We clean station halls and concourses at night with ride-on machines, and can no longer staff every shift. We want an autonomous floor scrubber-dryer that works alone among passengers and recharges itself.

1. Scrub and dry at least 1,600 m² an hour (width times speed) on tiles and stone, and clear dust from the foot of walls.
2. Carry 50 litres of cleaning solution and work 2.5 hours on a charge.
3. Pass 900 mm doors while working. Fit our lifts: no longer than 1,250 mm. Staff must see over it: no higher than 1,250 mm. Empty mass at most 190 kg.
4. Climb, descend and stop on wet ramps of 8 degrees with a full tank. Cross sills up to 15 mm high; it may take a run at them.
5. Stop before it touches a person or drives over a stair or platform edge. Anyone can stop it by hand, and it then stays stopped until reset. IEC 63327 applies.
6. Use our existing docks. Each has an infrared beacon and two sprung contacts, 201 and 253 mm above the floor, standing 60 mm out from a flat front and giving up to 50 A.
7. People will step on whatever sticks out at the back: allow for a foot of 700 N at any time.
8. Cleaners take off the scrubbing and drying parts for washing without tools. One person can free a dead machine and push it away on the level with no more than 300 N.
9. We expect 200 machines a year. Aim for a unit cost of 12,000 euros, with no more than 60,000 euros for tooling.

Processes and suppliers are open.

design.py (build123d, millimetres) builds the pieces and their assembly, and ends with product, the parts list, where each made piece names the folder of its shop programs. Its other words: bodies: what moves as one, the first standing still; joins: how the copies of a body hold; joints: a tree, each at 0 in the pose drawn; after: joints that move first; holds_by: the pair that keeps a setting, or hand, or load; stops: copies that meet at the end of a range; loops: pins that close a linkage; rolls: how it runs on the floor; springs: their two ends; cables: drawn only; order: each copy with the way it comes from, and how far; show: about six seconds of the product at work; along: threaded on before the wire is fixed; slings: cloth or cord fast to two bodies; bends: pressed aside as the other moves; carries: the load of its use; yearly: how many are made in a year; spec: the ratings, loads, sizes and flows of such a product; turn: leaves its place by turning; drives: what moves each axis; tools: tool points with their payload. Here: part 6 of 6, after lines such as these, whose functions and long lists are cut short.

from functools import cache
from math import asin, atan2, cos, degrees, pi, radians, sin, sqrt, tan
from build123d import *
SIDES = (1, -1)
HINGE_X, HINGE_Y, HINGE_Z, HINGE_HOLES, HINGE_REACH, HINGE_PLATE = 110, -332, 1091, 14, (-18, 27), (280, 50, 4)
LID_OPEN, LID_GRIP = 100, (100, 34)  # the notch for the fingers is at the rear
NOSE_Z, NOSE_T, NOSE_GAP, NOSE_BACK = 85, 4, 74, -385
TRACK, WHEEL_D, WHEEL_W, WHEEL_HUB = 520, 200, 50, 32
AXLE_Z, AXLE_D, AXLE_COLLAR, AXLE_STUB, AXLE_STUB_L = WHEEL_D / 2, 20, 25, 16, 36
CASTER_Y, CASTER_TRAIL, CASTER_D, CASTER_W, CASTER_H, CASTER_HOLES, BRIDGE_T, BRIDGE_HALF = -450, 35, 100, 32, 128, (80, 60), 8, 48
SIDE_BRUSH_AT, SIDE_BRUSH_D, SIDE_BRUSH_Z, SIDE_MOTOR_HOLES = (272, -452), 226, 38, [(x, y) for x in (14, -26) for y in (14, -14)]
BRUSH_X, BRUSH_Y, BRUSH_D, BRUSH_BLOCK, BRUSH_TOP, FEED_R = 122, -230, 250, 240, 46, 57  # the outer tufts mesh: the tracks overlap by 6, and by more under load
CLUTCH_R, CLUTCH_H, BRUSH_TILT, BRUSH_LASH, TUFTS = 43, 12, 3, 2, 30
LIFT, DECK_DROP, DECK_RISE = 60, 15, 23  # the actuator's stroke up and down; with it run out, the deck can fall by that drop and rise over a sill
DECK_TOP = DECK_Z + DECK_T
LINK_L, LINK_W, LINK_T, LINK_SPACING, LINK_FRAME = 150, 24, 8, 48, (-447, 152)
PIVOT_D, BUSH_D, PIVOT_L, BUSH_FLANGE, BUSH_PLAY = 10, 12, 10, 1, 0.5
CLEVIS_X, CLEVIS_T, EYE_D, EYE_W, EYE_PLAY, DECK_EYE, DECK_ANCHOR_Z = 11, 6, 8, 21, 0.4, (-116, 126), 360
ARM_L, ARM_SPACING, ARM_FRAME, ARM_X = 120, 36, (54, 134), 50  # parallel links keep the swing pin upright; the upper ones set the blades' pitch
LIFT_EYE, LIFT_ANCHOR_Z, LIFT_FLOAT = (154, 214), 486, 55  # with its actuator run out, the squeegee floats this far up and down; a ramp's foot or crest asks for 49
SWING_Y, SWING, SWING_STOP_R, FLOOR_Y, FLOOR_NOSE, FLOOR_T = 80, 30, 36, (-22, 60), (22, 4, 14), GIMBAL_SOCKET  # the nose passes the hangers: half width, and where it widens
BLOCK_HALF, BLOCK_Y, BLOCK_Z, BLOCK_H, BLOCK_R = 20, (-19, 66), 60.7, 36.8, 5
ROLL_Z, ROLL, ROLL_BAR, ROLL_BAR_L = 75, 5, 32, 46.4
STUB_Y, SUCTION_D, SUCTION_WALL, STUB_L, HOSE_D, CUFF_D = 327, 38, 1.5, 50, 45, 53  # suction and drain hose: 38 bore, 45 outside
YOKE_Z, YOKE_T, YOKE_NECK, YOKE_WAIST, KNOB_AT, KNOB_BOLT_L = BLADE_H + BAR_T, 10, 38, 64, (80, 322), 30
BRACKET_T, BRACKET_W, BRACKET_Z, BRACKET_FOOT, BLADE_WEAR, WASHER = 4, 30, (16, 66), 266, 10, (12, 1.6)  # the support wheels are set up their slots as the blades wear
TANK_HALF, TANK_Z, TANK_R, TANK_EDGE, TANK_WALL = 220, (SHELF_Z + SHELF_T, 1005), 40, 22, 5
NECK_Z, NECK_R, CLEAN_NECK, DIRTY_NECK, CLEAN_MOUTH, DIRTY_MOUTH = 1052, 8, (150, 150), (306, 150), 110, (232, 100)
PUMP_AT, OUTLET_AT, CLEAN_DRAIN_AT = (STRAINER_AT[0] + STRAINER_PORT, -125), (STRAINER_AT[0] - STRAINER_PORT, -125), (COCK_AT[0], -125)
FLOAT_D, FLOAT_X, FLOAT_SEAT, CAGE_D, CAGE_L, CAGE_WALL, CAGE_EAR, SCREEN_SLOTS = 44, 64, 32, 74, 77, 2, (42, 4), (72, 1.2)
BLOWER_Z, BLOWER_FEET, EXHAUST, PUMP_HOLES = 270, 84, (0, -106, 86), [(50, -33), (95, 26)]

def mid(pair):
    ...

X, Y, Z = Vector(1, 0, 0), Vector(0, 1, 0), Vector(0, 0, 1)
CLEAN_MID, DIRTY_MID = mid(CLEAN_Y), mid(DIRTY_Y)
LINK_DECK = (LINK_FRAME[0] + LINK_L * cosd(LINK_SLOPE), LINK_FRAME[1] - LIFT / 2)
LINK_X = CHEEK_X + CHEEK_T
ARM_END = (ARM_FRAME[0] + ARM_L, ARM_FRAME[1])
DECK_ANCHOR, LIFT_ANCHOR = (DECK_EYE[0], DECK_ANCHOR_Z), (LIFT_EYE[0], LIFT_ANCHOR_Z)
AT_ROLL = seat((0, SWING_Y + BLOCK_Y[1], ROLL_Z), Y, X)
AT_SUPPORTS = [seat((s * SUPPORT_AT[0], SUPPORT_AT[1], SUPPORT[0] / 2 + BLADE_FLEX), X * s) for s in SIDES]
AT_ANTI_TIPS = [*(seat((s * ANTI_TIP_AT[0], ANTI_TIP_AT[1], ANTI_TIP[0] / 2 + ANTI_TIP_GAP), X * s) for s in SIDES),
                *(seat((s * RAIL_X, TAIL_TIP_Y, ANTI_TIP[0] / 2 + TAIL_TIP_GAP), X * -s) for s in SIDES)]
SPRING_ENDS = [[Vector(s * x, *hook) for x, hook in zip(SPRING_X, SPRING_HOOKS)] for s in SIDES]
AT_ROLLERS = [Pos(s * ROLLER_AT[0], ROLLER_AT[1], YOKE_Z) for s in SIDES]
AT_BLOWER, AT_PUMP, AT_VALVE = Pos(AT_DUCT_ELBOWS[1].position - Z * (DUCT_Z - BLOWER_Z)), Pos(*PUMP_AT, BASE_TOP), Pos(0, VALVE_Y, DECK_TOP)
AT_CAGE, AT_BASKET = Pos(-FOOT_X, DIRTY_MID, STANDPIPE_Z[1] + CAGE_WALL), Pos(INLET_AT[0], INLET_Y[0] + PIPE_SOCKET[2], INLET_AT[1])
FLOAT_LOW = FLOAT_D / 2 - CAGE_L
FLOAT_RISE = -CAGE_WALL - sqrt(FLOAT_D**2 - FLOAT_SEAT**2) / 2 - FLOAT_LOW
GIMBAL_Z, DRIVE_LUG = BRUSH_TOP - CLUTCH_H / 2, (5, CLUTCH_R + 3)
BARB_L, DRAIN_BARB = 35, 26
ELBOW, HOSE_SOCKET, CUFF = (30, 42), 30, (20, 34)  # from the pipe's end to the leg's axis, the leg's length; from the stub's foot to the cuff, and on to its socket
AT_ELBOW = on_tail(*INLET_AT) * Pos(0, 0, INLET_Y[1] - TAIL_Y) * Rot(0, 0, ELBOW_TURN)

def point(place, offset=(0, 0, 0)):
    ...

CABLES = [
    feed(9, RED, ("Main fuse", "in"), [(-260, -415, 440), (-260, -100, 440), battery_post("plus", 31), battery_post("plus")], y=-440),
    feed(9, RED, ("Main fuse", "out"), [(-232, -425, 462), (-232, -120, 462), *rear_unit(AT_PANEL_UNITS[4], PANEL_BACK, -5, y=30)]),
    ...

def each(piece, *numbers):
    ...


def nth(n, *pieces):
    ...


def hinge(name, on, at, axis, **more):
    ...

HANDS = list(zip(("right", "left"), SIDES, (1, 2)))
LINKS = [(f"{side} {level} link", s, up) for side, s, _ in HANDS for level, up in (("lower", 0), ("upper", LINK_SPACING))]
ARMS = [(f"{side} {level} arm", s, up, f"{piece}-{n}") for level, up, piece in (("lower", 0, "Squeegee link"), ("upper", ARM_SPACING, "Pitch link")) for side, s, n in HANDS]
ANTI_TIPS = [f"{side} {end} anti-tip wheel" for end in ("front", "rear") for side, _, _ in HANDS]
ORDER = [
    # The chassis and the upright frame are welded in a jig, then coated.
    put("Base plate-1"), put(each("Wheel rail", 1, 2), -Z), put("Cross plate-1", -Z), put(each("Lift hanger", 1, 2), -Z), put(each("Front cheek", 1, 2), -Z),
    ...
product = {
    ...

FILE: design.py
    "joints": [
        *(hinge(f"{side} wheel", "frame", (s * TRACK / 2, 0, AXLE_Z), X) for side, s, _ in HANDS),
        hinge("caster", "frame", (0, CASTER_Y, CASTER_H - 12), Z), hinge("caster wheel", "caster", (0, CASTER_Y + CASTER_TRAIL, CASTER_D / 2), X),
        *(hinge(f"{side} side brush", "frame", (s * SIDE_BRUSH_AT[0], SIDE_BRUSH_AT[1], NOSE_Z), Z) for side, s, _ in HANDS),
        hinge("deck actuator", "frame", (0, *DECK_ANCHOR), X),
        {"name": "deck lift", "type": "slide", "on": "deck actuator", "moves": "deck lift", "at": [0, DECK_EYE[0], 220], "axis": [0, 0, 1], "range": [-DECK_DROP, LIFT]},
        *(hinge(name, "frame", (s * (LINK_X + PIVOT_L / 2), LINK_FRAME[0], LINK_FRAME[1] + up), X) for name, s, up in LINKS),
        hinge("deck", LINKS[0][0], (LINK_X + PIVOT_L / 2, *LINK_DECK), X),
        *(hinge(f"{side} disc", "deck", (s * BRUSH_X, BRUSH_Y, DECK_TOP), Z) for side, s, _ in HANDS),
        # Each brush rocks at any height; its whole range shows only once it is off the floor
        *({"name": f"{side} brush", "type": "ball", "on": f"{side} disc", "moves": f"{side} brush", "at": [s * BRUSH_X, BRUSH_Y, GIMBAL_Z], "axis": [0, 0, 1], "holds_by": "load", "after": {"deck lift": LIFT},
           "range": {"tilt": [-BRUSH_TILT, BRUSH_TILT], "lean": [-BRUSH_TILT, BRUSH_TILT], "turn": [-BRUSH_LASH, BRUSH_LASH]}} for side, s, _ in HANDS),
        hinge("squeegee actuator", "frame", (0, *LIFT_ANCHOR), X),
        {"name": "squeegee lift", "type": "slide", "on": "squeegee actuator", "moves": "squeegee lift", "at": [0, LIFT_EYE[0], 308], "axis": [0, 0, 1], "range": [-LIFT_FLOAT, LIFT]},
        *(hinge(name, "frame", (s * (ARM_X + PIVOT_L / 2), ARM_FRAME[0], ARM_FRAME[1] + up), X) for name, s, up, _ in ARMS),
        hinge("lift arm", ARMS[0][0], (ARM_X + PIVOT_L / 2, *ARM_END), X),
        hinge("swing block", "lift arm", (0, SWING_Y, BLOCK_Z + BLOCK_H / 2), Z, range=[-SWING, SWING], holds_by="load"),
        # The roll is free at any height; its whole range shows only once the blades are off the floor
        hinge("squeegee", "swing block", point(AT_ROLL, (0, 0, ROLL_BAR_L / 2)), Y, range=[-ROLL, ROLL], holds_by="load", after={"squeegee lift": LIFT}),
        *(hinge(f"{side} support wheel", "squeegee", point(at, (0, 0, WASHER[1] + 10)), X) for (side, _, _), at in zip(HANDS, AT_SUPPORTS)),
        *(hinge(name, "frame", point(at, (0, 0, 10)), X) for name, at in zip(ANTI_TIPS, AT_ANTI_TIPS)),
        *(hinge(f"{side} tip roller", "squeegee", point(at, (0, 0, 8)), Z) for (side, _, _), at in zip(HANDS, AT_ROLLERS)),
        hinge("lid", "frame", (0, HINGE_Y, HINGE_Z), X, range=[0, LID_OPEN], holds_by=["Hinge foot-1", "Hinge leaf-1"]),
        {"name": "float", "type": "slide", "on": "frame", "moves": "float", "at": list(point(AT_CAGE, (FLOAT_X, 0, FLOAT_LOW))), "axis": [0, 0, 1], "range": [0, FLOAT_RISE], "holds_by": "load"},
    ],
    "loops": [
        *({"between": [name, "deck"], "at": [s * (LINK_X + PIVOT_L / 2), LINK_DECK[0], LINK_DECK[1] + up], "axis": [1, 0, 0]} for name, s, up in LINKS[1:]),
        *({"between": [name, "lift arm"], "at": [s * (ARM_X + PIVOT_L / 2), ARM_END[0], ARM_END[1] + up], "axis": [1, 0, 0]} for name, s, up, _ in ARMS[1:]),
        {"between": ["deck lift", "deck"], "at": [0, *DECK_EYE], "axis": [1, 0, 0]},
        {"between": ["squeegee lift", "lift arm"], "at": [0, *LIFT_EYE], "axis": [1, 0, 0]},
    ],
    "stops": [
        *({"joint": "swing block", "at": s * SWING, "between": ["Stop pin-1", "Lift arm floor-1"]} for s in SIDES),
        *({"joint": "squeegee", "at": s * ROLL, "between": ["Yoke-1", "Swing block-1"]} for s in SIDES),
        *({"joint": "deck lift", "at": at, "between": nth(1, "Deck actuator rod", "Deck actuator")} for at in (-DECK_DROP, LIFT)),
        *({"joint": "squeegee lift", "at": at, "between": nth(1, "Squeegee actuator rod", "Squeegee actuator")} for at in (-LIFT_FLOAT, LIFT)),
        {"joint": "float", "at": 0, "between": ["Float ball-1", "Float screen-1"]}, {"joint": "float", "at": FLOAT_RISE, "between": ["Float ball-1", "Float cage-1"]},
        {"joint": "lid", "at": 0, "between": ["Lid-1", "Roof-1"]},
    ],
    "springs": [{"copy": f"Centring spring-{n}", "from": ["lift arm", list(a)], "to": ["squeegee", list(b)]} for n, (a, b) in enumerate(SPRING_ENDS, 1)],
    "bends": [each("Brush fringe", 1, 2), each("Brush fringe", 2, 1)],
    "slings": [[f"Lid strap-{n}", "frame", "lid"] for n in (1, 2)],
    "drives": [
        *({"joint": f"{side} wheel", "by": nth(n, "Drive gearmotor", "Drive output"), "rated": 20, "peak": 40, "speed": 600, "brake": True} for side, _, n in HANDS),
        *({"joint": f"{side} side brush", "by": nth(n, "Side brush gearmotor", "Side brush shaft"), "rated": 1.5, "peak": 3, "speed": 720} for side, _, n in HANDS),
        *({"joint": f"{side} disc", "by": nth(n, "Brush gearmotor", "Brush gearmotor shaft"), "rated": 7, "peak": 14, "speed": 1200} for side, _, n in HANDS),
        # The actuators have no brake of their own; their screws lock themselves
        {"joint": "deck lift", "by": nth(1, "Deck actuator", "Deck actuator rod"), "rated": 750, "peak": 900, "speed": 12, "brake": True},
        {"joint": "squeegee lift", "by": nth(1, "Squeegee actuator", "Squeegee actuator rod"), "rated": 750, "peak": 900, "speed": 12, "brake": True},
    ],
    "tools": [{"on": "Solution tank-1", "at": [0, CLEAN_MID, mid(TANK_Z)], "payload_kg": 50}],
    "rolls": {"along": [0, -1, 0], "wheels": [*([f"{side} wheel", f"Wheel tyre-{n}"] for side, _, n in HANDS), ["caster wheel", "Caster wheel-1"], *([f"{side} support wheel", f"Support wheel-{n}"] for side, _, n in HANDS)]},
    "carries": [{"on": ["Tank shelf-1"], "newtons": 850}],
    "cables": CABLES,
    "order": ORDER,
    "show": [
        {"light": True, "move": {"roll": 500, "right disc": -720, "left disc": 720, "right side brush": -540, "left side brush": 540}, "seconds": 2, "steady": True},
        {"move": {"roll": 800, "swing block": 22, "right disc": -1150, "left disc": 1150, "right side brush": -860, "left side brush": 860}, "seconds": 1.2, "steady": True},
        {"move": {"roll": 1000, "swing block": 0, "right disc": -1440, "left disc": 1440, "right side brush": -1080, "left side brush": 1080}, "seconds": 0.8, "steady": True},
        {"move": {"deck lift": LIFT, "squeegee lift": LIFT}, "seconds": 1.2},
        {"move": {"lid": 90}, "seconds": 1},
    ],
    "spec": {"size": [770, None, 1100], "grams": 150000, "volts": 25.6, "watts": 1200, "run_hours": 2.5,
             "loads": [{"on": "Yoke-1", "newtons": 700, "way": [0, 0, -1], "at": [KNOB_AT[0] / 2, STUB_Y, YOKE_Z + YOKE_T]}],  # a foot on the squeegee
             "flows": [{"of": "air", "bar": 0.12, "in": list(point(AT_ELBOW, (0, 5 - ELBOW[1], ELBOW[0]))), "out": list(point(AT_BLOWER, (0, EXHAUST[1], -12))),
                        "open": {"float": 0}, "shut": {"float": FLOAT_RISE}, "bore": 25},
                       {"of": "water", "bar": 0.05, "in": [0, CLEAN_MID, NECK_Z - 30], "out": [*OUTLET_AT, TANK_Z[0] - BARB_L + 4], "bore": 5}]},
}
